**Autonomous floor scrubber with docking station**

**Who and why**
- Facility managers of schools, hospitals and shopping centres, and their cleaning contractors, order it from our catalogue.
- They want hard floors swept, scrubbed and dried overnight with nobody present, and with no one filling, draining or charging the machine.

**Cleaning**
- Scrub path at least 450 mm, brush load at least 250 N; dirt along walls is picked up too.
- 40 litres of clean water.
- 4 hours on a charge at a mean 810 W, from a 24 V system; recharged within 6 hours.

**Moving**
- 1 m/s; climbs an 8% ramp with a full tank.
- Scrubbing brushes and squeegee clear the floor by 20 mm in transit.
- One person can push a dead machine away.

**Size and mass**
- Robot at most 900 mm long and 1,250 mm high; passes an 850 mm clear doorway, cornering included.
- At most 150 kg dry.
- Docked, robot and station stay within 1,300 mm of the wall.

**Docking**
- Site services: 230 V 10 A, cold water at G1/2, a floor drain.
- Accepts a sideways arrival error of ±10 mm.

**Safety and use**
- Must stop for people, obstacles and stairs; stop functions to PL d of ISO 13849-1; stop buttons on robot and station.
- Survives somebody leaning on its top with 300 N.
- Brushes and blades change without tools.
- Wet floors, detergent, knocks.

**Making**
- 2,000 a year.
- We machine, weld, paint and assemble in house. Regular suppliers cover castings, forgings, extrusions, every common way of forming plastics and rubber, composites, sheet metal, springs and electronics.

**Design reasoning**

**What the numbers ask for**

Full, the robot weighs about 175 kg: 135 kg dry by estimate, plus 40 kg of water. On an 8% ramp gravity takes 175 × 9.81 × 0.08 = 137 N, and rolling at 2% adds 34 N. Four hours at 810 W is 3,240 Wh. Other loads are 300 N on the top and a squeegee that snags while both wheels pull at their peak.

**Two tanks in a short body**

The waste tank must be about as large as the clean one. At the section I can fit between the frames, 388 × 250 mm, 40 litres takes 458 mm of length. Two tanks end to end would take 916 mm, over the limit. Side by side, 30 kg of water would move 194 mm sideways during a run, and the robot's centre of mass 33 mm. I stack them: clean below, waste above. The centre of mass rises as the tanks exchange water, but does not move sideways. The waste tank can then drain by gravity.

The 27 kg battery lies low over the drive axle. One caster leads, and the scrub deck sits between it and the drive wheels.

**Scrubbing 512 mm without one big disc**

A single 450 mm disc centred on the deck would reach both the caster and the drive axle. Two 255 mm discs, 257 mm apart, cover 512 mm and turn in opposite directions. The price is a 2 mm line between them, which only the splay of the bristles covers.

The deck hangs on two parallel links, 150 mm long, so it stays level while their ends travel 50 mm. An actuator with 25 mm stroke pulls at mid-link. Deck and carrier weigh about 16 kg, so it needs roughly 2 × 160 = 320 N of its 750 N. After touchdown, 20 mm more travel brings the squeeze of two springs of about 3.2 N/mm to 26 mm each: 170 N, plus 150 N of deck weight, about 320 N on the floor. With friction of 0.4 at a radius of 100 mm, each disc needs 160 × 0.4 × 0.1 = 6.4 N m. Its gearmotor gives 11 N m.

Two leaning side brushes reach about 330 mm from the middle, beyond the side safety edges at 316 mm. They have no lift, so they touch the floor in transit too.

**A squeegee that can follow a turn**

The blades span 686 mm, and their tips lie close behind the wheel covers. On a single pivot, a 20° swing would drive one tip about 117 mm forward into them. Two parallel 120 mm arms shift the beam 41 mm sideways instead. The assembly trails on a 25 mm rod from a pin under the chassis, and rolls 2.8° each way to follow the floor. A stirrup on a 500 N actuator lifts it; about 6 kg at up to twice the actuator's lever needs at most some 120 N. Left rolled and swung, it would dip a tip to under 10 mm in transit. Two posts under the chassis, 80 mm either side of the middle, therefore meet the raised carriage with rubber tips and level it, which takes the actuator up to some 40 N more. The beam sits in slots open to the rear, so it can pull free when it snags.

**Drive wheels and frame**

Each wheel has 14 N m at 120 rpm and a 100 mm radius: 280 N for the pair and 1.26 m/s. The ramp needs 171 N. While scrubbing, the brushes take at most 0.4 × 320 = 128 N, which leaves about 120 N for the squeegee after rolling drag. Two 6005 bearings on a hollow spindle straddle the tyre's centre, so the gearmotor shaft carries torque only.

The chassis and the two top rails are 4 mm S235 sheet; side frames, shelf and the other rails are 3 mm. The waste tank rests on the clean one; both, with 40 kg of water, put about 480 N on the shelf. It is rated for 550 N, so the waste must be drained before refilling. Even without its posts, that load bends it with 550 × 0.404 / 8 = 28 N m, about 86 MPa in the 215 mm of sheet beside its windows. Two 12 mm posts beside the deck actuator carry its reaction down to the chassis.

**Reaching over the squeegee to dock**

The squeegee sticks out behind the body, so a flat station face could not touch the tail. Three aluminium arms reach over it: fresh water at 953 mm, charging at 444 mm, drain at 330 mm. The ports leave at least 16 mm each side of the arms. Sprung contacts meet 56 mm wide pads, and the filling spout ends above a 58 mm funnel. Waste falls from a motorised valve into the lowest arm and on to the floor drain.

**Processes at 2,000 a year**

- **Frame:** laser-cut, bent and powder-coated sheet, with clinch nuts where the sheet is too thin to tap well. Pin and bush holes are reamed after bending, so they line up.
- **Covers:** injection-moulded ABS, 3.5 mm thick. Thermoforming would not give the deep screw wells that reach the frame. Draft and the direction of pull shape the recesses.
- **Tanks:** rotationally moulded HDPE, 5 and 6 mm thick. Rubber mounts in slots absorb their scatter. The waste tank has beads against 11 kPa of suction, about 1.3 kN on a flank.
- **Squeegee beam, core and wheel rims:** die-cast A380.
- **Pins, sleeves, spindles and hubs:** turned.

Motors, actuators, battery, drivers, sensors, pump, valves, casters, brushes and charger are bought.

**Power, stopping and leads**

The 25.6 V, 130 Ah battery holds 3,328 Wh. A two-channel controller reads the robot's stop button, safety edges and cliff sensors. It opens the contactor and removes torque from both drivers; spring brakes then hold the wheels. A knob in the rear port frees both brakes by cable. Deck hose and brush leads have loops for the lift, and a stretch hose follows the squeegee.

**Building and servicing it**

Wheels and squeegee lift go onto the chassis first, then the deck with its links and caster as one group. Side frames, shelf, tanks, electronics and battery follow, then the covers, hood and lid. The base sides are held by magnets and pull off to reach the discs. Magnets hold the discs, spring rings the side brushes, two star knobs the beam and two wing nuts the blades. With the right base side, lower panel and clamp off, the battery slides out.

**Check against the brief**

*Cleaning.* Scrub path: met, 512 mm, with the 2 mm line. Brush load: about 320 N with new bristles, to be tested; wear takes 6.4 N per mm, so discs must be changed by 70 / 6.4 = 11 mm. Wall dirt: the squeegee's tips stand about 13 mm wider than the side brushes, so these reach the wall only if the squeegee gives way sideways. There is no hopper, so the dirt must leave through the suction hose; to be tested. Water: the tank holds 40 litres to the brim, but automatic filling stops at about 36, so the target is missed in unattended use. The waste switch trips at about 30 litres and may end a run first. The clean tank must grow 25 mm taller (4 litres / 0.17 m²) and the waste tank 70 mm (10 litres / 0.15 m²), which brings the robot to 1,206 mm. Covers, side frames, hoses and leads have to be worked out for this. At the brim, 4 kg more water and 1 kg more plastic then put about 530 N on the shelf, within its 550 N. The waste tank's flank will take 0.40 × 0.36 × 11 = 1.6 kN of suction, so its beads are to be tested.

*Energy.* 24 V system: met. Run time: 3,328 / 810 = 4.1 h with a new battery; below 3,240 / 3,328 = 97% of its capacity it misses the 4 hours. A larger one has to be worked out, for a service life that the brief has yet to name. Recharge: 130 / 30 = 4.3 h plus the final taper, to be tested.

*Moving.* Speed: 1.26 m/s, met. Ramp: drive force met; wet grip and stability to be tested. Transit clearance: discs 30 mm, squeegee tips 25 mm when level. The 0.4 mm left at the levelling posts lets a tip 384 mm out dip by 0.4 × 384 / 80 = 2 mm, and the swing takes 1 mm more. That leaves 22 mm. The swung beam presses one rubber tip with up to 6 × 9.81 × 41 / 80 = 30 N, and if the tip gives more than 0.4 mm, less than 20 mm is left: to be tested. Pushing a dead machine: brakes release by hand, push force to be tested. If it dies while scrubbing, the self-locking lifts stay down: 34 + 128 = 162 N plus the squeegee's drag, so a way to raise the deck by hand has to be found.

*Size.* Length about 825 mm over side brushes and squeegee, height 1,111 mm with the lid shut, or 1,206 mm with the taller tanks: both met. Width 768 mm over both swings of the squeegee: the doorway is met driving straight, turning inside it is to be tested. Docked depth about 1,170 mm: met.

*Mass.* 135 kg is an estimate. Robot and station pieces add up to about 164 kg before cables and hoses, against 160 kg planned for both, so it must be weighed.

*Docking.* Services: 29 × 30 / 230 = 3.8 A plus losses, of 10 A; water inlet G1/2, outlet to the floor drain: met. Sideways error: 16 mm of room for 10 mm, met; aim of the drain stream to be tested.

*Safety and use.* Stop buttons on both units: met. PL d and detection of people, obstacles and stairs: missed as designed, and to be tested once changed. From 1 m/s on a wet floor, an assumed 0.2 s of reaction and 1.5 m/s² of braking take 1 × 0.2 + 1² / (2 × 1.5) = 0.53 m, but the edges stand 13 mm proud and the front cliff sensors look down 0.12 m ahead of the caster's wheel. A safety laser scanner must feed the two-channel controller, and the cliff sensors must be doubled, with the front ones set higher to look that far ahead. Their places, fields of view and wiring have to be worked out. The station's button works a safety relay that cuts the charger's mains, as the dock controller alone could not be trusted with a stop. The relay is fed ahead of the charger, so that it can be reset; the dock controller then waits for a key before it lets the charger start. Leaning load: 300 N over one top rail of 3 mm would give it about 133 MPa, and on a single corner come close to yield. The top rails are 4 mm thick, and (3/4)² leaves 56% of the stress: 75 MPa over the rail, and some 132 MPa on a corner, if the side frames hold its ends rigidly. If the ends turn, the corner gives 300 × 0.117 × 0.287 / 0.404 = 25 N m, or 187 MPa before the holes, against a yield of 235 MPa; the frames' hold must be calculated. The corner, and the ABS hood and lid, are to be tested. Tool-free changes: met for discs, blades and side brushes. A screw in each side brush would need a tool, so a spring ring in its hub snaps into a groove of the shaft; how firmly it holds is to be tested. Water, detergent and knocks: to be tested, above all a snag at one tip of the squeegee, which twists the hitch. At the wheels' peak that is 2 × 40 / 0.1 × 0.343 = 274 N m, unless the knobs slip first; their slip force is still to be set.

The model that follows does not have the taller tanks, the larger battery, the way to raise the deck by hand, the scanner and the doubled cliff sensors yet. All five hold up its release.

design.py (build123d, millimetres) builds the pieces and their assembly, and ends with product, the parts list, where each made piece names the folder of its shop programs. Its other words: bodies: what moves as one, the first standing still; joins: how the copies of a body hold; joints: a tree, each at 0 in the pose drawn; stops: copies that meet at the end of a range; loops: pins that close a linkage; followers: pushed along until they touch; rolls: how it runs on the floor; springs: their two ends; cables: drawn only; order: each copy with the way it comes from, and how far; show: about six seconds of the product at work; along: threaded on before the wire is fixed; carries: the load of its use; yearly: how many are made in a year; spec: the ratings, loads, sizes and flows of such a product; drives: what moves each axis; tools: tool points with their payload. Part 1 of 6:

FILE: design.py
import math
from functools import cache
from itertools import accumulate

from build123d import *


# ---------------------------------------------------------------- skins
# The robot drives toward -x and stands docked, tail first, with deck and squeegee raised.
WALL, SEAM, DRAFT, BOND = 3.5, 1.6, 1, 0.15  # the covers' wall, the gap between them, draft, and a glue line
WIDEST_X, BOW = 50, 0.04  # the flanks are widest here, and bow in toward both ends
# rows: height, front x, rear x, half width, fullness in front, fullness behind, share of the crown
BODY = ((220, -337, 359, 292, 5.6, 4.4, 0), (420, -326, 347, 290, 5.4, 4.4, 0), (600, -313, 333, 285, 5.2, 4.4, 0),
        (760, -296, 318, 276, 5, 4.4, 0), (880, -279, 303, 265, 5, 4.4, 0.1), (980, -265, 291, 253, 5, 4.6, 0.5),
        (1040, -257, 284, 243, 4.8, 4.8, 0.85), (1075, -247, 277, 231, 4.6, 4.8, 1), (1096, -226, 266, 209, 4.2, 4.8, 1),
        (1103, -190, 238, 172, 4, 4.6, 1), (1106, -150, 180, 120, 4, 4, 0.7), (1110, -100, 130, 70, 4, 4, 0))
BASE = ((0, -361, 364, 305, 6.2, 4.6, 0), (100, -360, 369, 307, 6.2, 4.6, 0), (180, -356, 370, 307, 6, 4.6, 0),
        (210, -352, 368, 305, 5.8, 4.6, 0), (225, -344, 362, 298, 5.8, 4.6, 0), (237, -329, 350, 285, 5.6, 4.5, 0),
        (255, -320, 343, 277, 5.6, 4.4, 0), (300, -317, 340, 275, 5.6, 4.4, 0))
DOCK_BACK = 718
DOCK = ((0, 519, 930, 217, 5.4, 4, 0), (450, 515, 930, 217, 5.4, 4, 0), (780, 517, 930, 217, 5.4, 4, 0), (900, 522, 930, 217, 5.4, 4, 0),
        (985, 543, 930, 212, 5, 4, 0), (1045, 577, 930, 201, 4.6, 4, 0), (1082, 620, 930, 178, 4.2, 4, 0),
        (1102, 680, 930, 145, 4, 4, 0), (1108, 735, 930, 110, 4, 4, 0))
SKINS = {"body": (BODY, WIDEST_X, 34), "base": (BASE, WIDEST_X, 21), "dock": (DOCK, 790, 30)}  # rows, widest x, sections
RING_POINTS = 28  # a side
CROWN_X, CROWN_FORE, CROWN_AFT, CROWN_SIDE, TOP_Z = -35, 750, 900, 1200, 1103  # the top's apex, and its radii


def sag(x, y):
    """How far the crowned top lies under its apex."""
    return (x - CROWN_X) ** 2 / (2 * (CROWN_FORE if x < CROWN_X else CROWN_AFT)) + y * y / (2 * CROWN_SIDE)


@cache
def row_at(name, s):
    """The row at share s of the way through a skin's rows, on a curve that never overshoots them."""
    rows = SKINS[name][0]
    steps = [math.dist(a[:4], b[:4]) ** 0.5 for a, b in zip(rows, rows[1:])]
    rates = [[(v - u) / h for u, v in zip(a, b)] for a, b, h in zip(rows, rows[1:], steps)]
    slopes = [rates[0], *([2 * p * q / (p + q) if p * q > 0 else 0 for p, q in zip(a, b)] for a, b in zip(rates, rates[1:])), rates[-1]]
    ends = [0, *accumulate(steps)]
    k = max(i for i in range(len(steps)) if i == 0 or ends[i] <= s * ends[-1])
    t, h = (s * ends[-1] - ends[k]) / steps[k], steps[k]
    return [(1 + 2 * t) * (1 - t) ** 2 * a + t * (1 - t) ** 2 * h * p + t * t * (3 - 2 * t) * b + t * t * (t - 1) * h * q
            for a, b, p, q in zip(rows[k], rows[k + 1], slopes[k], slopes[k + 1])]


def skin_point(name, s, turn):
    """A point of a skin: turn runs from 0 at the rear over the left flank to 1 at the front."""
    z, front, rear, half, n_front, n_rear, crown = row_at(name, s)
    mid, c, d = SKINS[name][1], math.cos(turn * math.pi), math.sin(turn * math.pi)
    n, reach = (n_rear, rear - mid) if c > 0 else (n_front, mid - front)
    r = (abs(c) ** n + abs(d) ** n) ** (-1 / n)
    x, y = mid + reach * r * c, -half * r * d * (1 - BOW * (r * c) ** 2)
    return Vector(x, y, z - crown * sag(x, y))


def skin_normal(name, s, turn, step=1e-4):
    up = skin_point(name, s + step, turn) - skin_point(name, s - step, turn)
    return up.cross(skin_point(name, s, turn + step) - skin_point(name, s, turn - step)).normalized()


@cache
def skin(name, out=0):
    """The solid inside a skin, grown by out: a loft through its sections."""
    count, rings = SKINS[name][2], []
    for i in range(count + 1):
        left = [skin_point(name, i / count, k / RING_POINTS) + skin_normal(name, i / count, k / RING_POINTS) * out for k in range(RING_POINTS + 1)]
        if i in (0, count):
            level = sum(p.Z for p in left) / len(left) + (out * 0.2 if i == 0 else 0)
            left = [Vector(p.X, p.Y, level) for p in left]
        halves = []
        for side in (1, -1):
            points = [Vector(p.X, side * p.Y, p.Z) for p in left]
            ways = [Vector(0, -side * (left[1] - left[0]).length, 0), Vector(0, side * (left[-1] - left[-2]).length, 0)]
            halves.append(Edge.make_spline(points, ways, parameters=list(range(RING_POINTS + 1)), scale=False))
        rings.append(Wire(halves))
    return Solid.make_loft(rings)


def on_skin(name, z, x=None, y=None, front=True):
    """Point and normal of a skin at height z: on the left flank at x, or on the front or rear at y."""
    def halve(low, high, beyond):
        for _ in range(26):
            low, high = (low, (low + high) / 2) if beyond((low + high) / 2) else ((low + high) / 2, high)
        return low

    def turn_at(s):
        if x is not None:
            return halve(0, 1, lambda t: skin_point(name, s, t).X < x)
        return halve(0.5, 1, lambda t: skin_point(name, s, t).Y > -abs(y)) if front else halve(0, 0.5, lambda t: skin_point(name, s, t).Y < -abs(y))

    s = halve(0, 1, lambda s: skin_point(name, s, turn_at(s)).Z > z)
    p, n = skin_point(name, s, turn_at(s)), skin_normal(name, s, turn_at(s))
    return (Vector(p.X, -p.Y, p.Z), Vector(n.X, -n.Y, n.Z)) if y and y > 0 else (p, n)


# ---------------------------------------------------------------- drawing aids
FAR = 1200
X_PLANE, Y_PLANE = Plane.YZ, Plane(origin=(0, 0, 0), x_dir=(1, 0, 0), z_dir=(0, -1, 0))  # drawn as (y, z) and as (x, z)
PLAN = Plane(origin=(0, 0, 0), x_dir=(0, 1, 0), z_dir=(0, 0, -1))  # drawn as (y, x)


def block(x0, x1, y0, y1, z0, z1):
    return Solid.make_box(abs(x1 - x0), abs(y1 - y0), abs(z1 - z0), Plane((min(x0, x1), min(y0, y1), min(z0, z1))))


def rod(d, start, end):
    way = Vector(end) - Vector(start)
    return Solid.make_cylinder(d / 2, way.length, Plane(start, z_dir=way))


def cone(d, start, way, length, draft):
    """A pin or boss that is d across at start, and widens along way."""
    return Solid.make_cone(d / 2, d / 2 + length * math.tan(math.radians(draft)), length, Plane(start, z_dir=way))


def polygon(points, radius=0):
    """A closed outline; a point's third number is its own corner radius."""
    with BuildSketch() as shape:
        with BuildLine():
            Polyline(*[p[:2] for p in points], close=True)
        make_face()
        for p in points:
            if r := p[2] if len(p) > 2 else radius:
                fillet(shape.vertices().sort_by_distance((p[0], p[1], 0))[0], r)
    face = shape.face()
    return face if face.normal_at().Z > 0 else -face


def rounded(u0, u1, v0, v1, radius):
    return polygon([(u0, v0), (u1, v0), (u1, v1), (u0, v1)], radius)


def stadium(u0, u1, v, width):
    with BuildSketch() as shape:
        with Locations(((u0 + u1) / 2, v)):
            SlotOverall(u1 - u0, width)
    return shape.face()


def prism(face, plane, start, end, draft=0):
    """The outline laid on plane at start and drawn out to end; it narrows on the way by draft."""
    with BuildPart() as solid:
        extrude(plane.offset(start) * face, amount=abs(end - start), dir=plane.z_dir * math.copysign(1, end - start))
        if draft:
            sides = [f for f in solid.faces() if abs(f.normal_at().dot(plane.z_dir)) < 0.5]
            return solid.solid().draft(sides, Plane(plane.offset(start).origin, z_dir=plane.z_dir * math.copysign(1, end - start)), draft)
    return solid.solid()


def beside(curve, shift, way):
    """All that lies on one side of a seam, as seen from the left."""
    points = [Vector(p) + Vector(way) * shift for p in curve]
    with BuildSketch() as shape:
        with BuildLine():
            Spline(*points)
            Polyline(points[-1], points[-1] + Vector(way) * FAR, points[0] + Vector(way) * FAR, points[0])
        make_face()
    return prism(shape.face(), Y_PLANE, -400, 400)


def both(points):
    """Each point (a, b), and its twin at (a, -b)."""
    return [(a, side * b) for a, b in points for side in (1, -1)]


def shell(outside, room, zone):
    """A cover: what lies within zone, between its outer body and the room behind it."""
    with BuildPart() as cover:
        add(outside)
        add(zone, mode=Mode.INTERSECT)
        add(room, mode=Mode.SUBTRACT)
    return cover.part


def seat(at, up, along=None):
    """A place whose z axis points along up."""
    return Plane(origin=at, x_dir=along, z_dir=up).location


def ring(count, radius, start=0):
    return [(radius * math.cos(a), radius * math.sin(a)) for a in (math.radians(start + 360 * k / count) for k in range(count))]


def turned(profile):
    """The solid of an outline (radius, z), or (radius, z, corner radius), about z."""
    with BuildPart() as solid:
        revolve(Y_PLANE * polygon(profile), Axis.Z)
    return solid.solid()


def tube(outer, inner, z0, z1):
    return turned([(inner / 2, z0), (outer / 2, z0), (outer / 2, z1), (inner / 2, z1)])


def folded(line, t):
    """The section of a sheet that lies to the left of line, bent at a radius of one thickness."""
    points = [Vector(p) for p in line]
    ways = [(b - a).normalized() for a, b in zip(points, points[1:])]
    near, far = [], []
    for p, before, after in zip(points, [ways[0], *ways], [*ways, ways[-1]]):
        turn, middle = before.cross(after).Z, Vector(-before.Y - after.Y, before.X + after.X) / (1 + before.dot(after))
        radii = (0, 0) if abs(turn) < 1e-6 else (2 * t, t) if turn > 0 else (t, 2 * t)
        near.append((p.X, p.Y, radii[0]))
        far.append((p.X + middle.X * t, p.Y + middle.Y * t, radii[1]))
    return polygon(near + far[::-1])


def channel(half, face, leg, t):
    """A U whose web's outer face lies at face, with legs toward smaller values."""
    return folded([(half, face - leg), (half, face), (-half, face), (-half, face - leg)], t)


# ---------------------------------------------------------------- sizes: frame
FRAME_Y, FRAME_T, CHASSIS_T, LEG = 205, 3, 4, 30  # the side frames' outer face; sheet thicknesses; the cross members' flanges
INNER_Y, CHASSIS_Z, CHASSIS_X, CHEEK_Z, LEG_HOLE = FRAME_Y - FRAME_T, 232, (-310, 300), 180, 18
FRONT_RAIL_X, BULKHEAD_X, DOCK_PLATE_X, BACK_RAIL_X, TOP_RAIL_X = -288, -225, 300, 213, (-160, 160)
FRONT_RAIL_Z, BACK_RAIL_Z, SHELF_Z, SHELF_X = 278, 850, 468, (-190, 245)
RAIL_W, RAIL_ROW, RAIL_HOLES = 50, 14, (60, 150)
BULKHEAD_Z, DOCK_PLATE_Z = (472, 830, 1005), (245, 545)
BATTERY_X, BATTERY_Y, BATTERY_TOP = (25, 205), 209, 434  # it lies in windows of both side frames, and slides out to the right
CLAMP_X, CLAMP_Z, CLAMP_W, CLAMP_GAP, FOAM_T = (4, 226), 330, 50, 12, 12  # a bar at each end squeezes a foam pad by a third
NOSE_X, NOSE_Y, NOSE_Z = CHASSIS_X[0] - CHASSIS_T, 186, 200  # the flange that stiffens the chassis over the caster
WING_POSTS, WING_POST_L = ((-140, 660), (-210, 380)), 67  # they back the front shell's flanks
APRON_X, APRON_Z = (-150, 20), 128  # each side frame reaches down behind its base side, for what is served by hand
BUMPER_Z, BUMPER_END, HEM_GAP, DECK_GAP = 60, 155, 0.7, 4  # a steel ring lies behind the hems that carry the safety edges
TIE_X, TAB_Z = (92, 118), 82  # its cross tie is screwed to both cheeks
STAY_X, STAY_Y, STAY_W, STAY_FLANGE, STAY_PITCH = -273, 135, 66, 28, 46  # two stays hang its front from the chassis
STAY_HOLES = both([(STAY_X + side * STAY_PITCH / 2, STAY_Y + 18) for side in (1, -1)])
CLIFF_D, CLIFFS = 12, both([(-335, 120)]) + both([(280, 170)])  # sensors that look down ahead of the caster and behind the wheels

# ---------------------------------------------------------------- sizes: covers
SHELL_FOOT, REAR_SEAM_Y, BASE_TOP, BASE_FOOT, TAIL_FOOT = 246, 150, 278, 56, 152
SIDE_TOP = SHELL_FOOT - SEAM  # the base sides pass under the lower panels
TAIL_ARCH = (130, 70, 200)  # the base rear's opening: half its width at the foot and at the top, and its height
HOOD_EDGE = ((-345, 655), (-290, 724), (-250, 757), (-177, 801), (-99, 843), (-12, 883), (64, 913), (150, 943), (223, 966), (380, 1004))
SIDE_SEAM = ((-133, 200), (-126, 382), (-118, 503), (-98, 624), (-75, 721), (-46, 807), (-12, 883), (22, 947), (62, 1015))
PANEL_SEAM = ((-200, 499, 0), (170, 499, 40), (218, 558, 120), (400, 650, 0))
ARCH, ARCH_DEPTH = ((133, -291, 200), (138, -290, 345), (156, -288, 430), (198, -282, 500), (246, -270, 546), (300, -235, 580), (380, -150, 620)), 3
BASE_SEAM_X, BASE_JOG = -175, (-142, 220)
BASE_HEM = ((-130, 54, 60), (-90, 34, 60), (255, 26, 28), (256, 104, 40), (284, 136, 80), (326, TAIL_FOOT, 80))
OVAL_X, OVAL_Z, OVAL_W = (199, 287), 174, 38
CREASE, CREASE_DEPTH = ((-150, 223, 0), (282, 223, 50), (326, 256, 0)), 2.5  # the base sides are sunk above this line
LIGHT_END, LIGHT_Z, LIGHT_W, LIGHT_DEPTH = -233, 170, 30, 5
WELL_D, WELL_WALL, WELL_FLOOR, WELL_DRAFT = 8.6, 2, 2.5, 0.6
UPPER_WELLS, LOWER_WELLS = ((-68, 688), (153, 926), (-103, 513)), ((-106, 483), (196, 505))
BASE_WELL_Z = FRONT_RAIL_Z - RAIL_ROW
MAGNET_D, MAGNET_T, CATCH_LIP = 12, 3, 4  # a catch is a socket with a magnet, which goes over a steel post
BASE_POSTS, HEM_X, HEM_Y = [(x, 212) for x in (-130, 60, 240)], (-100, 120), 292  # the base sides pull off by hand, for the discs, strainer and breaker
PANEL_POSTS, SHELL_POSTS = [(x, 275) for x in (-60, 222)], [(y, 687) for y in (-174, 138)]  # at the lower panels' feet and the front shell's top
BUMPER_WELLS = [(FRONT_RAIL_X, side * y, BASE_WELL_Z) for y in RAIL_HOLES for side in (1, -1)]
REAR_WELLS = [(x, side * y, z) for x, y, z in ((DOCK_PLATE_X, 125, 300), (DOCK_PLATE_X, 125, 520), (BACK_RAIL_X, RAIL_HOLES[0], BACK_RAIL_Z + RAIL_ROW)) for side in (1, -1)]
TAIL_WELLS = [(DOCK_PLATE_X, side * 110, BASE_WELL_Z) for side in (1, -1)]
SONAR_D, SONAR_PITCH, SONAR_Z, POD_Y, CAMERA_D = 18, 25, 537, 135, 24
SONAR_PAD_X, SONAR_PAD_H, SONAR_PAD_TURN = (-236, -216, -200), 56, 8.5  # a flat pad on each wing: its step, the sonars, and where it runs out
REAR_SONAR_Y, REAR_SONAR_Z = 90, 600
FRONT_WELLS = [(BULKHEAD_X, side * POD_Y, SONAR_Z - SONAR_PITCH / 2) for side in (-1, 1)]  # under the sonar pods
LIDAR_X, LIDAR_Z, LIDAR_SLOT = -263, 270, (180, 235, 245)  # it hangs behind a slot in the bumper's neck
HOSE_D, GROOVE_W, HOSE_PORT_D, HOSE_RIB, HOSE_CLIPS = 32, 38, 25, 8, (135, 190)
HOSE_PATH = ((43, -273, 534), (57, -271, 590), (83, -268, 659), (114, -263, 726), (156, -255, 792), (204, -241, 850), (244, -218, 887), (280, -188, 916))
LID_X, LID_Y, LID_R, LID_GAP, LID_FOOT, LEDGE_Z, LID_OPEN = (-190, 250), 175, 100, 2, 1049, 1040, 75
NECK_X, LEDGE_HOLE_D, LEDGE_HOLES = 20, 16, ((-112, 0), (216, -85), (216, 85), (222, -120))  # under the lid: key switch, two cables, and the well's drain
HINGE_Y, HINGE_X, HINGE_Z, LEAF_Z = 40, 241, 1052, 1056
STOP_X, STOP_Z, STOP_D, GRIP_X = -57, 1093, 22, -138
CORD_BOSSES, CORD_Z = both([(60, 150)]), 1068  # for the two cords that hold the open lid
SCREEN = seat((105, 0, 1080), (math.sin(math.radians(9)), 0, math.cos(math.radians(9))), (0, 1, 0))
SCREEN_W, SCREEN_L, SCREEN_LAP = 250, 160, 16
HANDLE_X, HANDLE_Y, HANDLE_Z, HANDLE_D, HANDLE_WALL, HANDLE_TILT, SOCKET_D = 205, 238, 995, 20, 1.5, 17, 46
HANDLE_NOSE, HANDLE_REACH, HANDLE_R, SOCKET_L, DOWEL_R = 13, 110, 85, 27, 14
SCOOP = ((-136, 924, 14), (-116, 850, 200), (-46, 738, 30), (46, 738, 30), (116, 850, 200), (136, 924, 14))
SCOOP_FLOOR = Plane(origin=(-237, 0, 924), x_dir=(0, -1, 0), z_dir=(-math.cos(math.radians(17)), 0, math.sin(math.radians(17))))
EYE_W, EYE_H, EYE_Z = 96, 32, 984  # the depth cameras' panes, and the height of the upper one
EYE_DIP, EYE_BEND_Z, EYE_LEG, EYE_SCREWS, BRACKET_Z = 40, 911, 28, 51, 890  # the lower one looks down the recess, and sees the floor from 240 ahead of the nose
EYE_BEND = Plane(origin=(BULKHEAD_X - 2, 0, EYE_BEND_Z), x_dir=(0, -1, 0), z_dir=(-math.cos(math.radians(EYE_DIP)), 0, -math.sin(math.radians(EYE_DIP))))
LOW_EYE, BROW = EYE_BEND.location * Pos(0, EYE_LEG / 2, 0), 31  # the recess's brow lies square to it, so far ahead
TAP_D, TAP_BOSS = 3, 7  # for tapping screws of 3.9

# ---------------------------------------------------------------- sizes: running gear
AXLE_X, WHEEL_R, TYRE, RIM_D, HUB_D = 165, 100, (11, 59), 170, 70  # along a wheel's axis, 0 is the cheek's outer face
SPINDLE_PCD, CAP_PCD, PILOT_D, WHEEL_SHAFT, KEY_W, SET_SCREW_Z = 64, 58, 40, 14, 5, 69
BEARING_D, BEARING_BORE, BEARING_W, BEARING_AT, HUB_AT, RIM_T, FLANGE_T = 47, 25, 12, (19, 37), (11, 54), 4, 6
WHEELS = [seat((AXLE_X, side * INNER_Y, WHEEL_R), (0, side, 0), (0, 0, 1)) for side in (-1, 1)]
CASTER_X, CASTER_Z, CASTER_R, TRAIL, CASTER_HOLES, HAT_Y = -250, 128, 50, 32, (40, 30), 47

# ---------------------------------------------------------------- sizes: scrub deck and side brushes
DECK_X, DISC_Y, DISC_D, DECK_R, DECK_WAIST, DECK_Z, DECK_T, DECK_RAISED = -60, 128.5, 255, 140, 90, 102, 4, 30
DISCS = [Location((DECK_X, side * DISC_Y, DECK_Z)) for side in (-1, 1)]
BRUSH_PCD, BRUSH_SHAFT, DISC_TOP, NOZZLE_R, BAND_R, SKIRT_T = 76, 17, -22, 62, 127, 3
LINK_L, LINK_RISE, LINK_Y, LINK_W, LINK_Z, PIN_D = 150, 20, 45.5, 24, (152, 210), 10
LINK_TILT = math.degrees(math.asin(LINK_RISE / LINK_L))
PIVOT_X = DECK_X - LINK_L * math.cos(math.radians(LINK_TILT))
LIFT_X, LIFT_LOW, LIFT_TOP, LIFT_STROKE = (PIVOT_X + DECK_X) / 2, LINK_Z[1] + LINK_RISE / 2, 438, 25  # the actuator's two eyes
POST_AFT, POST_D, POST_L = 18, 12, SHELF_Z - FRAME_T - CHASSIS_Z
POSTS = both([(LIFT_X + POST_AFT, 62)])
BOX, BOX_T, BOX_L, ROD_D, ROD_X, COLLAR_D, DECK_FLOAT = 80, 4, 110, 12, 36, 16, 22
BOX_Z = sum(LINK_Z) / 2 + LINK_RISE
SPRING_D, SPRING_WIRE, SPRING_FREE = 23, 2.2, 60
SPRING_L = BOX_Z - BOX / 2 - 1 - DECK_Z - DECK_T
SWEEP_X, SWEEP_Y, SWEEP_Z, SWEEP_R, SWEEP_PCD = -285, 232, 63, 97, 31
SWEEP_LEAN, SWEEP_TILT = 5, 2.5  # forward and outward: the tufts touch in front, where they move inward
SWEEP_SCREWS, SWEEP_SLOT, SWEEP_ARM = (117, 143), 4, 23  # slots let a brush be set lower as it wears
LEANING = Location((SWEEP_X, 0, SWEEP_Z), (0, -SWEEP_LEAN, 0))
SWEEPERS = [LEANING * Location((0, side * SWEEP_Y, 0), (-side * SWEEP_TILT, 0, 0)) for side in (-1, 1)]

# ---------------------------------------------------------------- sizes: squeegee
# Its heights are those at work, with the blades on the floor; RAISED swings it up about the hitch.
BEAM_Z, BEAM_T, BEAM_Y, BLADE_Y, BEAM_WINDOW = (40, 79), 4, 338, 343, (286, 310, 6)
CORE_Y, CORE_T, CORE_BOSS, WEDGE, NIP = 312, 3, (12, 9), 3, 0.15  # a wedge squeezes each blade by this share
PEG_D, PEG_L, PEG_Y, PEG_Z, PEG_HOLE = 4, 35, 190, 64, 4.6  # both blades hang on the ends of two dowels through the core
FRONT_ARC, REAR_ARC = (340, 940, 3), (380, 630, 4)  # each blade's face toward the slot: its x in the middle, its radius; and the blade's thickness
STUB_X, STUB_D, STUB_BORE, STUB_TOP = 360, 38, 31, 114
CARRIER_X, CARRIER_Y, CARRIER_Z, CARRIER_T = (308, 368), 156, 89, 6
KNOBS, WING_NUTS = both([(338, 135)]), both([(322, 235)])
TRAILERS, TRAILER_R, TRAILER_TRAIL, TRAILER_Z, TRAILER_ARM = both([(400, 185)]), 22, 12, 26, (24, 8)  # their wheels let the blades bend by 4
SWING_X, SWING_Y, SWING_L, SWING_W, SWING_T, SWING, SHOULDER = 232, 75, 120, 34, 16.6, 20, 20
SLEEVE_D, ARM_BUSH_D, ARM_FLANGE, PIVOT_WASHER = 20, 23, 1.5, 2
SWING_ROOTS, SWING_PINS = both([(SWING_X, SWING_Y)]), both([(SWING_X + SWING_L, SWING_Y)])
CARRIAGE_Z, CARRIAGE_W, CARRIAGE_Y = CARRIER_Z + CARRIER_T + SHOULDER, 40, 95  # it rolls on the trailing rod
LEVEL_POSTS, LEVEL_POST_L = both([(SWING_X, 80)]), 52  # the raised carriage meets their rubber tips, which level it
ROLL, STOP_DOWEL, STOP_HOLE = 2.8, (8, 28), 10
HITCH_X, HITCH_Z, RAISED_BY, TRUNNION = 40, CARRIAGE_Z + CARRIAGE_W / 2, 6, 40  # the rod trails from a pin across the chassis
HITCH_STUDS = both([(HITCH_X + x, 30) for x in (-22, 22)])  # flush studs, as the battery lies on them
END_PLAY = 0.8  # of the carriage on its journal: it takes up the scatter of the raw tube and its coat
TRAIL_D, TRAIL_SEAT, JOURNAL = 25, 22, CARRIAGE_W + 2 * ARM_FLANGE + END_PLAY
HITCH = Location((HITCH_X, 0, HITCH_Z), (0, -RAISED_BY, 0))
RAISED = HITCH * Pos(-HITCH_X, 0, -HITCH_Z)
RAISED_UP, RAISED_AFT = Plane(HITCH).z_dir, Plane(HITCH).x_dir
SQUEEGEE_STROKE, RAM_Z, STIRRUP_X = 25, 219, 200  # a stirrup on the ram lifts the rod, and leaves it free to ride up
STIRRUP_Z = HITCH_Z + (STIRRUP_X - HITCH_X) * math.tan(math.radians(RAISED_BY)) - TRAIL_D / 2 / math.cos(math.radians(RAISED_BY))
SINK = RAISED_BY + math.degrees(math.atan((HITCH_Z - TRAIL_D / 2 - STIRRUP_Z + SQUEEGEE_STROKE) / (STIRRUP_X - HITCH_X)))  # how far the rod can follow the stirrup down

# ---------------------------------------------------------------- sizes: water and electrics
TANK_Y, TANK_R, BEAD, NECK_D, NECK_TOP, MOUTH_D = 194, 16, 5, 190, 1060, 160
BOSS_H, MOUNT_D, MOUNT_SLOT = 3, 18, 28  # the tanks hang in rubber mounts in slots, which take up the mouldings' scatter
GASKET_Z, GASKET_T, GASKET_W, GROOVE, SEAL_BORE, LEAD_IN = (1044.5, 1029), 8, 10.5, 2, 200.6, 3.2
CLEAN = {"x": (-214, 244), "z": (SHELF_Z, 718), "wall": 5, "beads": ((LIFT_X + POST_AFT / 2, 15), (90, 6)), "bosses": ((-82, 600), (205, 600))}  # a bead's x and half width
WASTE = {"x": (-197, 205), "z": (718, 1010), "wall": 6, "beads": ((-112, 6), (150, 6)), "bosses": ((-155, 900), (110, 860))}  # it bears 11 kPa of suction
BOSS_D, PORT_D, FILL_D, SMALL_PORT_D = 14, 32, 25, 16
FILL_PORT, CLEAN_OUTLET, CLEAN_VENT = (CLEAN["x"][1], 0, 676), (-84, -135, SHELF_Z), (215, -150, CLEAN["z"][1])
CLEAN_LEVELS = [(CLEAN["x"][1], 150, z) for z in (510, 690)]  # low and full
DIRT_PORT, AIR_PORT, DRAIN_PORT, WASTE_LEVEL = (WASTE["x"][1], 105, 962), (WASTE["x"][0], 110, 962), (WASTE["x"][1], -45, 757), (WASTE["x"][1], -110, 930)
VACUUM, VACUUM_FEET, MOUNT_H, PUMP, SOLENOID = (-195, 118), 56, 20, (-232, -135), (-146, -135)
VALVE_Y, SPOUT_Z, PAD_Y, PAD_Z, PAD_W, PAD_H, PAD_T, HOLDER_T = -45, 380, 42, 444, 56, 40, 3, 8
PAD_SLEEVE_D, LUG_T = 8, 1.5
RELEASE_AT, RELEASE_D, RELEASE_PULL = (66, 385), 16, 15  # a knob in the rear port frees both brakes by hand
FUNNEL_X, FUNNEL_Z, FUNNEL_TOP = 250, 852, 924
UNITS = {"safety controller": (116, 635, 48, 60, 42), "branch breaker": (-93, 530, 36, 40, 26), "wheel driver": (28, 530, 150, 80, 32),
         "cleaning driver": (-110, 635, 140, 70, 32), "converter": (27, 635, 80, 60, 24), "computer": (52, 765, 100, 100, 36)}  # y, z, width, height, depth
REAR_UNITS = {"charge guard": (120, 370, 50, 50, 22)}
APRON_UNITS = {"contactor": (-100, 160, 48, 60, 42), "breaker": (-22, 160, 36, 60, 38)}  # x, z, width, height, depth
BOARD_AT, BOARD_W, BOARD_H, BOARD_T, BOARD_INSET, STANDOFF = (-108, 765), 136, 96, 1.6, 5, 8
BOARD_HOLES = both([(side * (BOARD_W / 2 - BOARD_INSET), BOARD_H / 2 - BOARD_INSET) for side in (1, -1)])
PLUG_ROW, PLUGS = 9 - BOARD_H / 2, {"signals": (-12, 16), "lifts": (8, 6), "loads": (46, 12)}  # Micro-Fit 3.0 headers: the first pin's x, and the pins
PLUG_PEGS = [(x - back, PLUG_ROW - 4.32) for x, pins in PLUGS.values() for back in ((3,) if pins == 6 else (2.15, 1.5 * pins - 5.15))]
COVER_W, COVER_H, COVER_D, COVER_T, EAR = BOARD_W + 12, BOARD_H + 12, 34, 2, 6

# ---------------------------------------------------------------- sizes: station
DOCK_FOOT, DOCK_T, DOCK_Y, DOCK_FLOOR, DOCK_FEET = 30, 2, 211.8, 39, both([(595, 105), (680, 105)])
DOCK_WEB, DOCK_SCREW_X, DOCK_SCREW_Z, DOCK_SIDE = DOCK_BACK - DOCK_T, 698, (425, 533, 640, 858), 216
ARMS = {"fill": (272, 953, 124, 44, 14), "charge": (328, 444, 180, 64, 18), "drain": (309, 330, 136, 52, 7)}  # nose x, height, width, depth, corner
ARM_T, PORT_INSET, TRAY_MOUTH, ARM_TAP = 3, 4.8, (322, 440, 54), 620
ARM_SLOT = (351, 391, 439, 10)  # in the charge arm's sides: from x, to x, height, width
DOOR_X, DOOR_TOP, LOCK_AT, LOCK_D, DOOR_HINGE_Y, DOOR_HINGE_Z = 548, 386, (586, 206), 19, -180, (110, 310)
DOOR_HINGE_X, DOOR_OPEN, LOCK_L, CAM_T, CAM_REACH = DOCK_BACK + 3.5, 85, 19, 3, 56
SPINE_Y, SPINE_Z, SPINE_T, SPINE_LEG, EARTH_AT = 100, (240, 590), 4, 40, (150, 130)  # a channel behind the web carries the two lower arms
MARKERS, MARKER_W, WALL_X, WALL_Z, WALL_Y = both([(730, 88)]), 48, 790, 700, 165
GUN_X, GUN_Y, GUN_Z = 645, -243, 978
DOCK_UNITS = {"charger": (0, 680, 220, 160, 80), "mains breaker": (110, 230, 54, 90, 68), "dock controller": (-30, 160, 110, 80, 30), "fill valve": (-100, 845, 70, 60, 50),
              "safety relay": (150, 850, 60, 110, 120)}


def on_wall(x, y, z):
    """A place on a plate that faces forward."""
    return seat((x, y, z), (-1, 0, 0), (0, -1, 0))


def on_apron(x, z, side):
    """A place outside a side frame, for a unit whose sockets point up."""
    return seat((x, side * FRAME_Y, z), (0, side, 0), (side, 0, 0))


def unit_row(name):
    """A unit's place, and its width, height and depth."""
    if name in APRON_UNITS:
        return on_apron(*APRON_UNITS[name][:2], 1), APRON_UNITS[name][2:]
    return next((on_wall(x, *units[name][:2]), units[name][2:]) for x, units in ((BULKHEAD_X, UNITS), (DOCK_PLATE_X - FRAME_T, REAR_UNITS), (DOCK_WEB, DOCK_UNITS)) if name in units)


def sonar_pair(**where):
    return [on_skin("body", SONAR_Z + k * SONAR_PITCH / 2, **where) for k in (-1, 1)]


def mirrored(seats):
    return [(Vector(p.X, -p.Y, p.Z), Vector(n.X, -n.Y, n.Z)) for p, n in seats]


PAD_END, PAD_WAY = on_skin("body", SONAR_Z, x=SONAR_PAD_X[2])
SONAR_PAD = Plane(PAD_END, (math.cos(math.radians(SONAR_PAD_TURN)), -math.sin(math.radians(SONAR_PAD_TURN)), 0), (-math.sin(math.radians(SONAR_PAD_TURN)), -math.cos(math.radians(SONAR_PAD_TURN)), PAD_WAY.Z))
SHELL_SONARS = [(SONAR_PAD.from_local_coords((SONAR_PAD_X[1] - SONAR_PAD_X[2], k * SONAR_PITCH / 2, 0)), SONAR_PAD.z_dir) for k in (-1, 1)]
FLANK_SONARS, PODS = sonar_pair(x=-21), [sonar_pair(y=side * POD_Y)[1] for side in (-1, 1)]
REAR_SONARS = [on_skin("body", REAR_SONAR_Z, y=side * REAR_SONAR_Y, front=False) for side in (-1, 1)]
SHELL_SONARS += mirrored(SHELL_SONARS)
TOP_EYE, FRONT_EYE, REAR_EYE = on_skin("body", 1068, y=0), on_skin("body", 662, y=0), on_skin("body", 655, y=0, front=False)
PANE = on_skin("body", EYE_Z, y=0)
DOCK_EYE, DOCK_STOP, DOCK_KEYS = (on_skin("dock", z, y=0) for z in (580, 1093, 1068))
LOCK = on_skin("dock", LOCK_AT[1], x=LOCK_AT[0])
LOCK_SEAT = seat(*LOCK, Vector(0, 0, 1).cross(LOCK[1]))
LOCK_PEG_D, LOCK_PEG_Y = 3, 12.5  # a peg under the lock's flange keeps it from turning
LOCK_PEG = ((LOCK_SEAT * Pos(0, LOCK_PEG_Y, 0)).position, LOCK[1])
BOARD = on_wall(BULKHEAD_X - STANDOFF + FRAME_T, *BOARD_AT)
STRAINER = on_apron(*APRON_UNITS["contactor"][:2], -1)
RAILS = [seat((FRONT_RAIL_X, 0, FRONT_RAIL_Z), (-1, 0, 0), (0, 0, 1)), seat((BACK_RAIL_X, 0, BACK_RAIL_Z), (1, 0, 0), (0, 0, 1)),
         *[Location((x, 0, LEDGE_Z - WALL)) for x in TOP_RAIL_X]]
HANDLE = Location((HANDLE_X, 0, HANDLE_Z), (0, -HANDLE_TILT, 0))
SOCKETS = [HANDLE * seat((0, side * FRAME_Y, 0), (0, side, 0), (1, 0, 0)) for side in (-1, 1)]


def arm_ports(name):
    _, z, width, depth, corner = ARMS[name]
    inset = corner - (corner - PORT_INSET) / math.sqrt(2)
    return [(u * (width / 2 - inset), z + v * (depth / 2 - inset)) for u in (1, -1) for v in (1, -1)]


def nose_t(name):
    return 6 if name == "charge" else DOCK_T


# ---------------------------------------------------------------- screws: each set's kind, and where each head bears
CLEAR = {3: 3.4, 3.9: 4.5, 4: 4.5, 5: 5.5, 6: 6.6, 8: 9}
UP, DOWN, FORE, AFT = (0, 0, 1), (0, 0, -1), (-1, 0, 0), (1, 0, 0)


def flanks(points, y=FRAME_Y, sides=(-1, 1)):
    return [seat((x, side * y, z), (0, side, 0)) for side in sides for x, z in points]


def level(points, z, up=UP, places=(Location(),)):
    return [place * seat((x, y, z), up) for place in places for x, y in points]


def upright(points, x, up):
    return [seat((x, y, z), up) for y, z in points]


def in_wells(feet, up):
    return [seat(Vector(foot) + Vector(up) * WELL_FLOOR, up) for foot in feet]


def ears(units):
    return [at for place, (width, _, _) in map(unit_row, units) for at in level([(side * (width / 2 + EAR), 0) for side in (-1, 1)], 3, UP, [place])]


PAN, BUTTON, CAP, SUNK, GRUB, TAPPING = "ISO7045", "ISO7380", "ISO4762", "ISO10642", "ISO4026", "TAPPING"
LONG_POST, SHORT_POST = "long post", "short post"
COVER_POSTS = {LONG_POST: 60, SHORT_POST: 30}
BAND_HOLES = [(BAND_R * math.sin(math.radians(a)), BAND_R * math.cos(math.radians(a))) for a in range(-120, 121, 60)]
BANDS = [DISCS[0] * Rot(0, 0, 180), DISCS[1]]
DECK_RODS, DECK_ROD_L = [(DECK_X + side * ROD_X, 0) for side in (-1, 1)], BOX_Z + BOX / 2 + 1 - DECK_Z - DECK_T
VACUUM_MOUNTS = [(VACUUM[0] + x, VACUUM[1] + y) for x, y in ring(3, VACUUM_FEET, 60)]
PAD_HOLES, WASHER_T = (-13, 13), 1.6
MOUNT_Y = TANK_Y + BOSS_H + CLAMP_GAP
SCREWS = {  # all machine screws carry a locking patch
    "spindles": (BUTTON, 6, 20, level(ring(4, SPINDLE_PCD / 2, 45), FLANGE_T, UP, WHEELS)),
    "drive caps": (CAP, 5, 20, level(ring(4, CAP_PCD / 2, 45), HUB_AT[1] + RIM_T + FLANGE_T, UP, WHEELS)),
    "wheel shafts": (GRUB, 5, 8, [at * seat((-WHEEL_SHAFT / 2 - 8, 0, SET_SCREW_Z), FORE) for at in WHEELS]),
    "caster bracket": (CAP, 6, 12, level(both([(CASTER_X + x, HAT_Y + 24) for x in (-36, 36)]), CHASSIS_Z - 2 * CHASSIS_T, DOWN)),
    "caster": (CAP, 8, 20, level(both([(CASTER_X + side * CASTER_HOLES[0], CASTER_HOLES[1]) for side in (1, -1)]), CASTER_Z - 4, DOWN)),
    "brush motors": (CAP, 6, 12, level(ring(4, BRUSH_PCD / 2, 45), 0, DOWN, DISCS)),
    "brush hubs": (CAP, 8, 16, level([(0, 0)], -34, DOWN, DISCS)),
    "dogs": (CAP, 6, 8, level(ring(3, BRUSH_PCD / 2, 60), DISC_TOP, DOWN, DISCS)),  # their heads drive the discs
    "skirt": (PAN, 4, 10, level(BAND_HOLES, -SKIRT_T - 2, DOWN, BANDS)),
    "deck rods": (CAP, 8, 16, level(DECK_RODS, DECK_Z - PIVOT_WASHER, DOWN)),
    "deck rod ends": (CAP, 6, 12, level(DECK_RODS, DECK_Z + DECK_T + DECK_ROD_L + WASHER_T)),
    "clevis": (BUTTON, 5, 8, level(both([(LIFT_X, 24)]), SHELF_Z)),  # their heads lie in a bead of the tank
    "post tops": (BUTTON, 5, 12, level(POSTS, SHELF_Z)),
    "post feet": (BUTTON, 5, 12, level(POSTS, CHASSIS_Z - CHASSIS_T, DOWN)),
    "sweeper brackets": (CAP, 6, 12, [LEANING * at for at in flanks([(0, z) for z in SWEEP_SCREWS], INNER_Y)]),
    "bumper stays": (CAP, 6, 12, level(STAY_HOLES, BUMPER_Z, DOWN)),
    "bumper tabs": (CAP, 6, 12, flanks([(sum(TIE_X) / 2, TAB_Z)], 2 * CHASSIS_T - INNER_Y)),
    "sweeper motors": (PAN, 4, 8, level(ring(4, SWEEP_PCD / 2, 45), 0, DOWN, SWEEPERS)),
    "stirrup": (CAP, 8, 16, level([(SWING_X, 0)], RAM_Z - FRAME_T, DOWN)),
    "carriage": (CAP, 8, 16, [RAISED * seat((SWING_X + JOURNAL / 2 + PIVOT_WASHER, 0, HITCH_Z), AFT)]),
    "squeegee actuator": (BUTTON, 5, 12, level(both([(SWING_X, 20)]), CHASSIS_Z - CHASSIS_T, DOWN)),
    "level posts": (BUTTON, 5, 12, level(LEVEL_POSTS, CHASSIS_Z)),
    "swing roots": (CAP, 8, 40, level(SWING_ROOTS, CARRIAGE_Z - SHOULDER - PIVOT_WASHER, DOWN, [RAISED])),
    "swing pins": (CAP, 8, 40, level(SWING_PINS, CARRIER_Z, DOWN, [RAISED])),
    "core": (CAP, 6, 25, level(WING_NUTS, BEAM_Z[1] - BEAM_T - CORE_BOSS[1] - WASHER_T, DOWN, [RAISED])),
    "vacuum": (CAP, 6, 12, level(VACUUM_MOUNTS, CHASSIS_Z - CHASSIS_T, DOWN)),
    "pump": (PAN, 4, 8, level([(PUMP[0] + x, PUMP[1] + y) for x, y in both([(-30, 31), (30, 31)])], CHASSIS_Z + 3)),
    "solenoid": (PAN, 4, 8, level([(SOLENOID[0] + x, SOLENOID[1] - 18) for x in (-18, 18)], CHASSIS_Z + 3)),
    "side frames": (CAP, 6, 12, flanks([(x, 205) for x in (-225, -90, 40, 280)])),
    "battery clamps": (CAP, 6, 25, flanks([(x, CLAMP_Z) for x in CLAMP_X], FRAME_Y + CLAMP_GAP + CHASSIS_T)),
    "wing posts": (PAN, 4, 8, [at * seat((0, 0, -FRAME_T), DOWN) for at in flanks(WING_POSTS)]),
    "shelf": (BUTTON, 5, 8, flanks([(x, SHELF_Z - LEG_HOLE) for x in (-160, 30, 215)])),
    "bulkhead": (BUTTON, 5, 8, flanks([(BULKHEAD_X + LEG_HOLE, z) for z in (495, 650, 805)])),
    "dock plate": (BUTTON, 5, 8, flanks([(DOCK_PLATE_X - LEG_HOLE, z) for z in (290, 520)])),
    "rails": (BUTTON, 5, 8, [rail * at for rail in RAILS[:2] for at in flanks([(side * RAIL_ROW, -LEG_HOLE) for side in (1, -1)])]),
    "top rails": (BUTTON, 5, 12, [rail * at for rail in RAILS[2:] for at in flanks([(side * RAIL_ROW, -LEG_HOLE) for side in (1, -1)])]),
    "clean tank": (CAP, 6, 20, flanks(CLEAN["bosses"], MOUNT_Y + WASHER_T)),
    "waste tank": (CAP, 6, 20, flanks(WASTE["bosses"], MOUNT_Y + WASHER_T)),
    "drain valve": (BUTTON, 5, 12, upright([(VALVE_Y + y, SPOUT_Z) for y in (-22, 22)], DOCK_PLATE_X, AFT)),
    "pad holder": (BUTTON, 5, 16, upright([(y, PAD_Z) for y in (-84, 84)], DOCK_PLATE_X + HOLDER_T, AFT)),
    "pads": (SUNK, 4, 20, upright([(side * PAD_Y + y, PAD_Z) for side in (-1, 1) for y in PAD_HOLES], DOCK_PLATE_X + HOLDER_T + PAD_T, AFT)),
    "funnel bracket": (PAN, 4, 8, upright([(side * RAIL_HOLES[0], BACK_RAIL_Z - RAIL_ROW) for side in (1, -1)], BACK_RAIL_X + 2, AFT)),
    "funnel": (PAN, 4, 6, level(both([(FUNNEL_X, 40)]), FUNNEL_Z + 2)),
    "lidar bracket": (PAN, 4, 8, upright([(side * RAIL_HOLES[0], FRONT_RAIL_Z + RAIL_ROW) for side in (1, -1)], FRONT_RAIL_X + FRAME_T + 2, AFT)),
    "lidar": (PAN, 4, 8, level(both([(LIDAR_X, 26)]), LIDAR_Z - 3, DOWN)),
    "units": (PAN, 4, 8, ears(UNITS)),
    "rear units": (PAN, 4, 8, ears(REAR_UNITS)),
    "apron units": (PAN, 4, 8, ears(APRON_UNITS)),
    "strainer": (PAN, 4, 8, level([(side * (APRON_UNITS["contactor"][2] / 2 + EAR), 0) for side in (-1, 1)], 3, UP, [STRAINER])),
    "upper camera": (PAN, 4, 8, upright([(side * EYE_SCREWS, EYE_Z) for side in (-1, 1)], BULKHEAD_X - 3, FORE)),
    "camera bracket": (PAN, 4, 8, upright([(side * EYE_SCREWS, BRACKET_Z) for side in (-1, 1)], BULKHEAD_X - 2, FORE)),
    "lower camera": (PAN, 4, 8, level([(side * EYE_SCREWS, 0) for side in (-1, 1)], 3, UP, [LOW_EYE])),
    "board": (PAN, 3, 6, level(BOARD_HOLES, BOARD_T, UP, [BOARD])),
    "board cover": (PAN, 4, 8, upright([(BOARD_AT[0] + side * (COVER_W / 2 + EAR), BOARD_AT[1]) for side in (1, -1)], BULKHEAD_X - COVER_T, FORE)),
    "base posts": (LONG_POST, 4, 10, flanks(BASE_POSTS)),
    "panel posts": (LONG_POST, 4, 10, flanks(PANEL_POSTS)),
    "shell posts": (LONG_POST, 4, 10, upright(SHELL_POSTS, BULKHEAD_X, FORE)),
    "rail posts": (SHORT_POST, 4, 10, upright([(side * RAIL_HOLES[1], FRONT_RAIL_Z + RAIL_ROW) for side in (-1, 1)], FRONT_RAIL_X, FORE)),
    "base front": (PAN, 4, 8, in_wells(BUMPER_WELLS, FORE)),
    "base rear": (PAN, 4, 8, in_wells(TAIL_WELLS, AFT)),
    "side panels": (PAN, 4, 8, flanks(UPPER_WELLS + LOWER_WELLS, FRAME_Y + WELL_FLOOR)),
    "front shell": (PAN, 4, 8, in_wells(FRONT_WELLS, FORE)),
    "rear panel": (PAN, 4, 8, in_wells(REAR_WELLS, AFT)),
    "hood": (PAN, 4, 10, level(both([(x - math.copysign(RAIL_ROW, x), RAIL_HOLES[1]) for x in TOP_RAIL_X]), LEDGE_Z)),
    "handle": (BUTTON, 6, 50, level([(0, 0)], HANDLE_Y - FRAME_Y + HANDLE_D / 2, UP, SOCKETS)),
    "hinges": (TAPPING, 3.9, 13, level(both([(x, HINGE_Y + 21) for x in (204, 220)]), LEDGE_Z + 3)),
    "lid": (PAN, 4, 8, level(both([(x, HINGE_Y) for x in (204, 220)]), LEAF_Z + WELL_FLOOR)),
    "cords": (TAPPING, 3.9, 13, level(CORD_BOSSES, CORD_Z, DOWN)),
    "dock floor": (BUTTON, 5, 8, upright([(y, DOCK_FLOOR + 18) for y in (-120, 0, 120)], DOCK_BACK, AFT)),
    "wall brackets": (BUTTON, 5, 8, upright([(side * (WALL_Y - 20), WALL_Z + z) for side in (-1, 1) for z in (-32, 32)], DOCK_WEB, FORE)),
    "dock units": (PAN, 4, 8, ears(DOCK_UNITS)),
    "spine": (BUTTON, 5, 8, upright([(y, z) for z in (SPINE_Z[0] + 15, SPINE_Z[1] - 15) for y in (-60, 60)], DOCK_BACK + SPINE_T, AFT)),
    **{f"{name} arm": (BUTTON, 5, 16, upright(arm_ports(name), DOCK_BACK + SPINE_T * (name != "fill"), AFT)) for name in ARMS},
    **{f"{name} nose": (BUTTON, 5, 16, upright(arm_ports(name), ARMS[name][0] - nose_t(name), FORE)) for name in ARMS},
    "dock shell": (PAN, 4, 10, flanks([(DOCK_SCREW_X, z) for z in DOCK_SCREW_Z], DOCK_SIDE + 0.1)),
    "door hinge": (PAN, 4, 6, upright([(DOOR_HINGE_Y + 22, z) for z in DOOR_HINGE_Z], DOCK_BACK + 2, AFT)),
    "door": (PAN, 4, 10, upright([(DOOR_HINGE_Y - 20, z) for z in DOOR_HINGE_Z], DOCK_BACK + 2, AFT)),
    "lock cam": (PAN, 4, 8, level([(0, 0)], -LOCK_L - 2 - CAM_T, DOWN, [LOCK_SEAT])),
}
CLINCH = {4: (7.9, 2, 5.4), 5: (8.7, 2, 6.4), 6: (11, 4, 8.7)}  # self-clinching nuts: across, high, and the hole in the sheet
BOTH_FRAMES, TWO_SHEETS, WELL_GRIP = ("Side frame-1", "Side frame-2"), 2 * FRAME_T, WELL_FLOOR + FRAME_T
CLINCHED = {  # sets that go into clinch nuts: how far under the heads the nuts sit, and the sheets that hold equal runs of them
    "side frames": (FRAME_T + CHASSIS_T, "Chassis-1"), "caster bracket": (2 * CHASSIS_T, "Chassis-1"), "clevis": (TWO_SHEETS, "Clevis-1"),
    "sweeper brackets": (CHASSIS_T + FRAME_T, "Sweeper bracket-1", "Sweeper bracket-2"), "shelf": (TWO_SHEETS, "Shelf-1"),
    "battery clamps": (CHASSIS_T + CLAMP_GAP + FRAME_T, *BOTH_FRAMES), "handle": (HANDLE_Y + HANDLE_D / 2 - INNER_Y, *BOTH_FRAMES),
    "panel posts": (FRAME_T, *BOTH_FRAMES), "side panels": (WELL_GRIP, *BOTH_FRAMES), "apron units": (3 + FRAME_T, "Side frame-2"), "strainer": (3 + FRAME_T, "Side frame-1"),
    "base posts": (FRAME_T + CHASSIS_T, "Chassis-1"), "bumper tabs": (2 * CHASSIS_T, "Chassis-1"), "bumper stays": (2 * CHASSIS_T, *["Bumper stay-2", "Bumper stay-1"] * 2),
    "shell posts": (FRAME_T, "Bulkhead-1"), "rail posts": (FRAME_T, "Rail-1"), "camera bracket": (2 + FRAME_T, "Bulkhead-1"), "lower camera": (3 + 2, "Camera bracket-1"),
    "bulkhead": (TWO_SHEETS, "Bulkhead-1"), "units": (3 + FRAME_T, "Bulkhead-1"), "upper camera": (3 + FRAME_T, "Bulkhead-1"),
    "board cover": (COVER_T + FRAME_T, "Bulkhead-1"), "front shell": (WELL_GRIP, "Bulkhead-1"),
    "dock plate": (TWO_SHEETS, "Dock plate-1"), "pad holder": (HOLDER_T + FRAME_T, "Dock plate-1"), "rear units": (3 + FRAME_T, "Dock plate-1"),
    "base rear": (WELL_GRIP, "Dock plate-1"), "rear panel": (WELL_GRIP, "Dock plate-1", "Dock plate-1", "Rail-2"),
    "rails": (TWO_SHEETS, "Rail-1", "Rail-2"), "top rails": (FRAME_T + CHASSIS_T, "Top rail-1", "Top rail-2"), "base front": (WELL_GRIP, "Rail-1"), "lidar bracket": (2 + FRAME_T, "Rail-1"),
    "funnel bracket": (2 + FRAME_T, "Rail-2"), "hood": (WALL + CHASSIS_T, "Top rail-1", "Top rail-2"), "lidar": (3 + 2, "Lidar bracket-1"), "funnel": (2 + 2, "Funnel bracket-1"),
    "dock floor": (DOCK_T + FRAME_T, "Station floor-1"), "wall brackets": (DOCK_T + FRAME_T, "Wall bracket-1", "Wall bracket-2"),
    "dock units": (3 + DOCK_T, "Station frame-1"), "dock shell": (DOCK_SIDE + 0.1 - DOCK_Y + DOCK_T, "Station frame-1"),
    "door hinge": (2 + DOCK_T, "Station frame-1"), "spine": (SPINE_T + DOCK_T, "Station frame-1"),
}


def holes(*names, tapped=False, d=None, past=3, within=Location()):
    """The holes that these sets of screws pass through, or are tapped into."""
    return [(within.inverse() * at) * rod(d or (size if tapped else CLEAR[size]), (0, 0, 1), (0, 0, -length - past))
            for name in names for _, size, length, seats in [SCREWS[name]] for at in seats]


def nut_holes(*names, within=Location()):
    return [hole for name in names for hole in holes(name, d=CLINCH[SCREWS[name][1]][2], within=within)]

def drill(points, d, z0, z1):
    return [rod(d, (x, y, z0), (x, y, z1)) for x, y in points]


def post_tips(*names):
    return [at * Pos(0, 0, COVER_POSTS[SCREWS[name][0]]) for name in names for at in SCREWS[name][3]]


HEM_CATCHES = flanks([(x, BUMPER_Z + CHASSIS_T / 2) for x in HEM_X], HEM_Y)  # their magnets cling to the bumper frame's edge
CATCHES = {"Base side left": post_tips("base posts")[:3] + HEM_CATCHES[:2], "Base side right": post_tips("base posts")[3:] + HEM_CATCHES[2:],
           "Lower panel left": post_tips("panel posts")[:2], "Lower panel right": post_tips("panel posts")[2:], "Front shell": post_tips("shell posts", "rail posts")}


# ---------------------------------------------------------------- covers
# Each cover's form is its outer body, the room behind it, and the zone that it takes of the skin.
LEFT = (0, -1, 0)


def flank(wells):
    return [(x, -FRAME_Y, z) for x, z in wells]


def well_bosses(feet, way, reach=130):
    return [cone(WELL_D + 2 * WELL_WALL, foot, way, reach, WELL_DRAFT) for foot in feet]


def well_holes(feet, way, reach=130):
    r, flare = WELL_D / 2, reach * math.tan(math.radians(WELL_DRAFT))
    hole = turned([(0, -1), (CLEAR[4] / 2, -1), (CLEAR[4] / 2, WELL_FLOOR), (r, WELL_FLOOR), (r + flare, reach), (0, reach)])
    return [seat(foot, way) * hole for foot in feet]


def catch_sockets(seats, lip=CATCH_LIP, reach=50):
    """A tube on a cover's back; its magnet lies on a ledge, and the lip in front of it centres the post."""
    r, lean = MAGNET_D / 2 + 0.05, math.tan(math.radians(WELL_DRAFT))
    mouth = [(r + 0.2, 1 - lip), (r + 0.8, -lip)] if lip else [(r + 0.04, 0)]
    return [at * turned([(r + 1.8, -lip), (r + 1.8 + reach * lean, reach), (r - 0.9 - reach * lean, reach), (r - 0.9, MAGNET_T), (r, MAGNET_T), *mouth]) for at in seats]


def bores(seats, d):
    return [rod(d, p - n * 7, p + n * 4) for p, n in seats]


def less(solid, *tools):
    with BuildPart() as rest:
        add(solid)
        for tool in tools:
            add(tool, mode=Mode.SUBTRACT)
    return rest.part


def other_hand(part):
    with BuildPart() as twin:
        mirror(part, Plane.XZ)
    return twin.part


def under_panel_seam(shift):
    return prism(polygon([*[(x - 0.4 * shift, z + shift, r) for x, z, r in PANEL_SEAM], (400, 200, 0), (-200, 200, 0)]), Y_PLANE, 0, 400)


@cache
def flank_zone():
    with BuildPart() as zone:
        add(block(-190, 375, -330, -REAR_SEAM_Y - SEAM / 2, SHELL_FOOT, 1010))
        add(beside(HOOD_EDGE, SEAM / 2, (0, -1)), mode=Mode.INTERSECT)
        add(beside(SIDE_SEAM, SEAM / 2, (1, 0)), mode=Mode.INTERSECT)
    return zone.solid()


@cache
def hose_line():
    return Edge.make_spline([Vector(p) for p in HOSE_PATH])


def along_hose(run):
    """Point, way and the direction across, so far along the drain hose."""
    share = min(max(run / hose_line().length, 0), 1)
    way = hose_line().tangent_at(share)
    return hose_line().position_at(share) + way * (run - share * hose_line().length), way, Vector(way.Z, 0, -way.X).normalized()


def hose_groove(out):
    """The drain hose's recess: a round-bottomed channel with flaring sides, that runs out round the rear corner."""
    sections, flare, length = [], math.radians(12), hose_line().length
    for run, size in ((-26 - out, 0.55), (-18, 0.85), (-6, 1), *[(length * k / 12, 1) for k in range(1, 13)], (length + 40, 1)):
        at, way, across = along_hose(run)
        r, floor = GROOVE_W / 2 * size + out, (HOSE_D / 2 + 1.7 + out) / math.hypot(way.X, way.Z)
        low = at + Vector(0, floor - r, 0)
        lips = [low + across * side * r * math.cos(flare) + Vector(0, r * math.sin(flare), 0) for side in (-1, 1)]
        tops = [p + across * side * 70 * math.tan(flare) - Vector(0, 70, 0) for p, side in zip(lips, (-1, 1))]
        sections.append(Wire([Edge.make_three_point_arc(lips[0], low + Vector(0, r, 0), lips[1]), Edge.make_line(lips[1], tops[1]),
                              Edge.make_line(tops[1], tops[0]), Edge.make_line(tops[0], lips[0])]))
    return Solid.make_loft(sections)


def upper_panel_form(groove):
    outside = less(skin("body"), well_holes(flank(UPPER_WELLS), LEFT), *[hose_groove(0)] * groove)
    room = less(skin("body", -WALL), well_bosses(flank(UPPER_WELLS), LEFT), *[hose_groove(WALL)] * groove)
    return outside, room, less(flank_zone(), under_panel_seam(SEAM / 2))


def make_upper_panel_left():
    with BuildPart() as panel:
        add(shell(*upper_panel_form(True)))
        add(bores(FLANK_SONARS, SONAR_D), mode=Mode.SUBTRACT)
        add(rod(HOSE_PORT_D, HOSE_PATH[0], Vector(HOSE_PATH[0]) + Vector(0, 30, 0)), mode=Mode.SUBTRACT)
    return panel.part


def make_upper_panel_right():  # without the hose's recess
    with BuildPart() as panel:
        add(shell(*upper_panel_form(False)))
        add(bores(FLANK_SONARS, SONAR_D), mode=Mode.SUBTRACT)
    return other_hand(panel.part)


def wheel_arch(shift):
    """The sunk field over the wheel; its border slopes in toward the rear."""
    way = Vector(1.2, 1, -0.4)
    line = [Vector(p) + way * (-310 - p[1]) + Vector(-shift, 0, shift / 2) for p in ARCH]
    corners = [line[-1], Vector(520, -310, line[-1].Z), Vector(520, -310, line[0].Z), line[0]]
    return Solid.extrude(Face(Wire([Edge.make_spline(line), *[Edge.make_line(a, b) for a, b in zip(corners, corners[1:])]])), way * 190)


def lower_panel_form():
    outside = less(skin("body"), less(wheel_arch(0), skin("body", -ARCH_DEPTH)), well_holes(flank(LOWER_WELLS), LEFT))
    room = less(skin("body", -WALL), less(wheel_arch(1.5), skin("body", -WALL - ARCH_DEPTH)), well_bosses(flank(LOWER_WELLS), LEFT), catch_sockets(CATCHES["Lower panel left"]))
    return outside, room, flank_zone() & under_panel_seam(-SEAM / 2)


@cache
def make_lower_panel_left():
    return shell(*lower_panel_form())


def make_lower_panel_right():
    return other_hand(make_lower_panel_left())


def padded_body(out):
    """The body with the two flat pads that carry the wings' sonars."""
    half, inset = SONAR_PAD_H / 2 + 0.6 * out, 0.6 * out
    pad = prism(rounded(SONAR_PAD_X[0] - SONAR_PAD_X[2] - inset, 14, -half, half, 8 + inset), SONAR_PAD, out, out - 12, -30)
    with BuildPart() as body:
        add(skin("body", out))
        add([pad, pad.mirror(Plane.XZ)])
    return body.part


def front_shell_form():
    outside = less(padded_body(0), beside(HOOD_EDGE, -SEAM / 2, (0, 1)), well_holes(FRONT_WELLS, FORE))
    room = less(padded_body(-WALL), well_bosses(FRONT_WELLS, FORE), catch_sockets(CATCHES["Front shell"]))
    return outside, room, beside(SIDE_SEAM, SEAM / 2, (-1, 0)) & block(-380, 10, -320, 320, SHELL_FOOT, 900)


def make_front_shell():
    with BuildPart() as cover:
        add(shell(*front_shell_form()))
        add(bores(SHELL_SONARS + PODS, SONAR_D) + bores([FRONT_EYE], CAMERA_D), mode=Mode.SUBTRACT)
    return cover.part
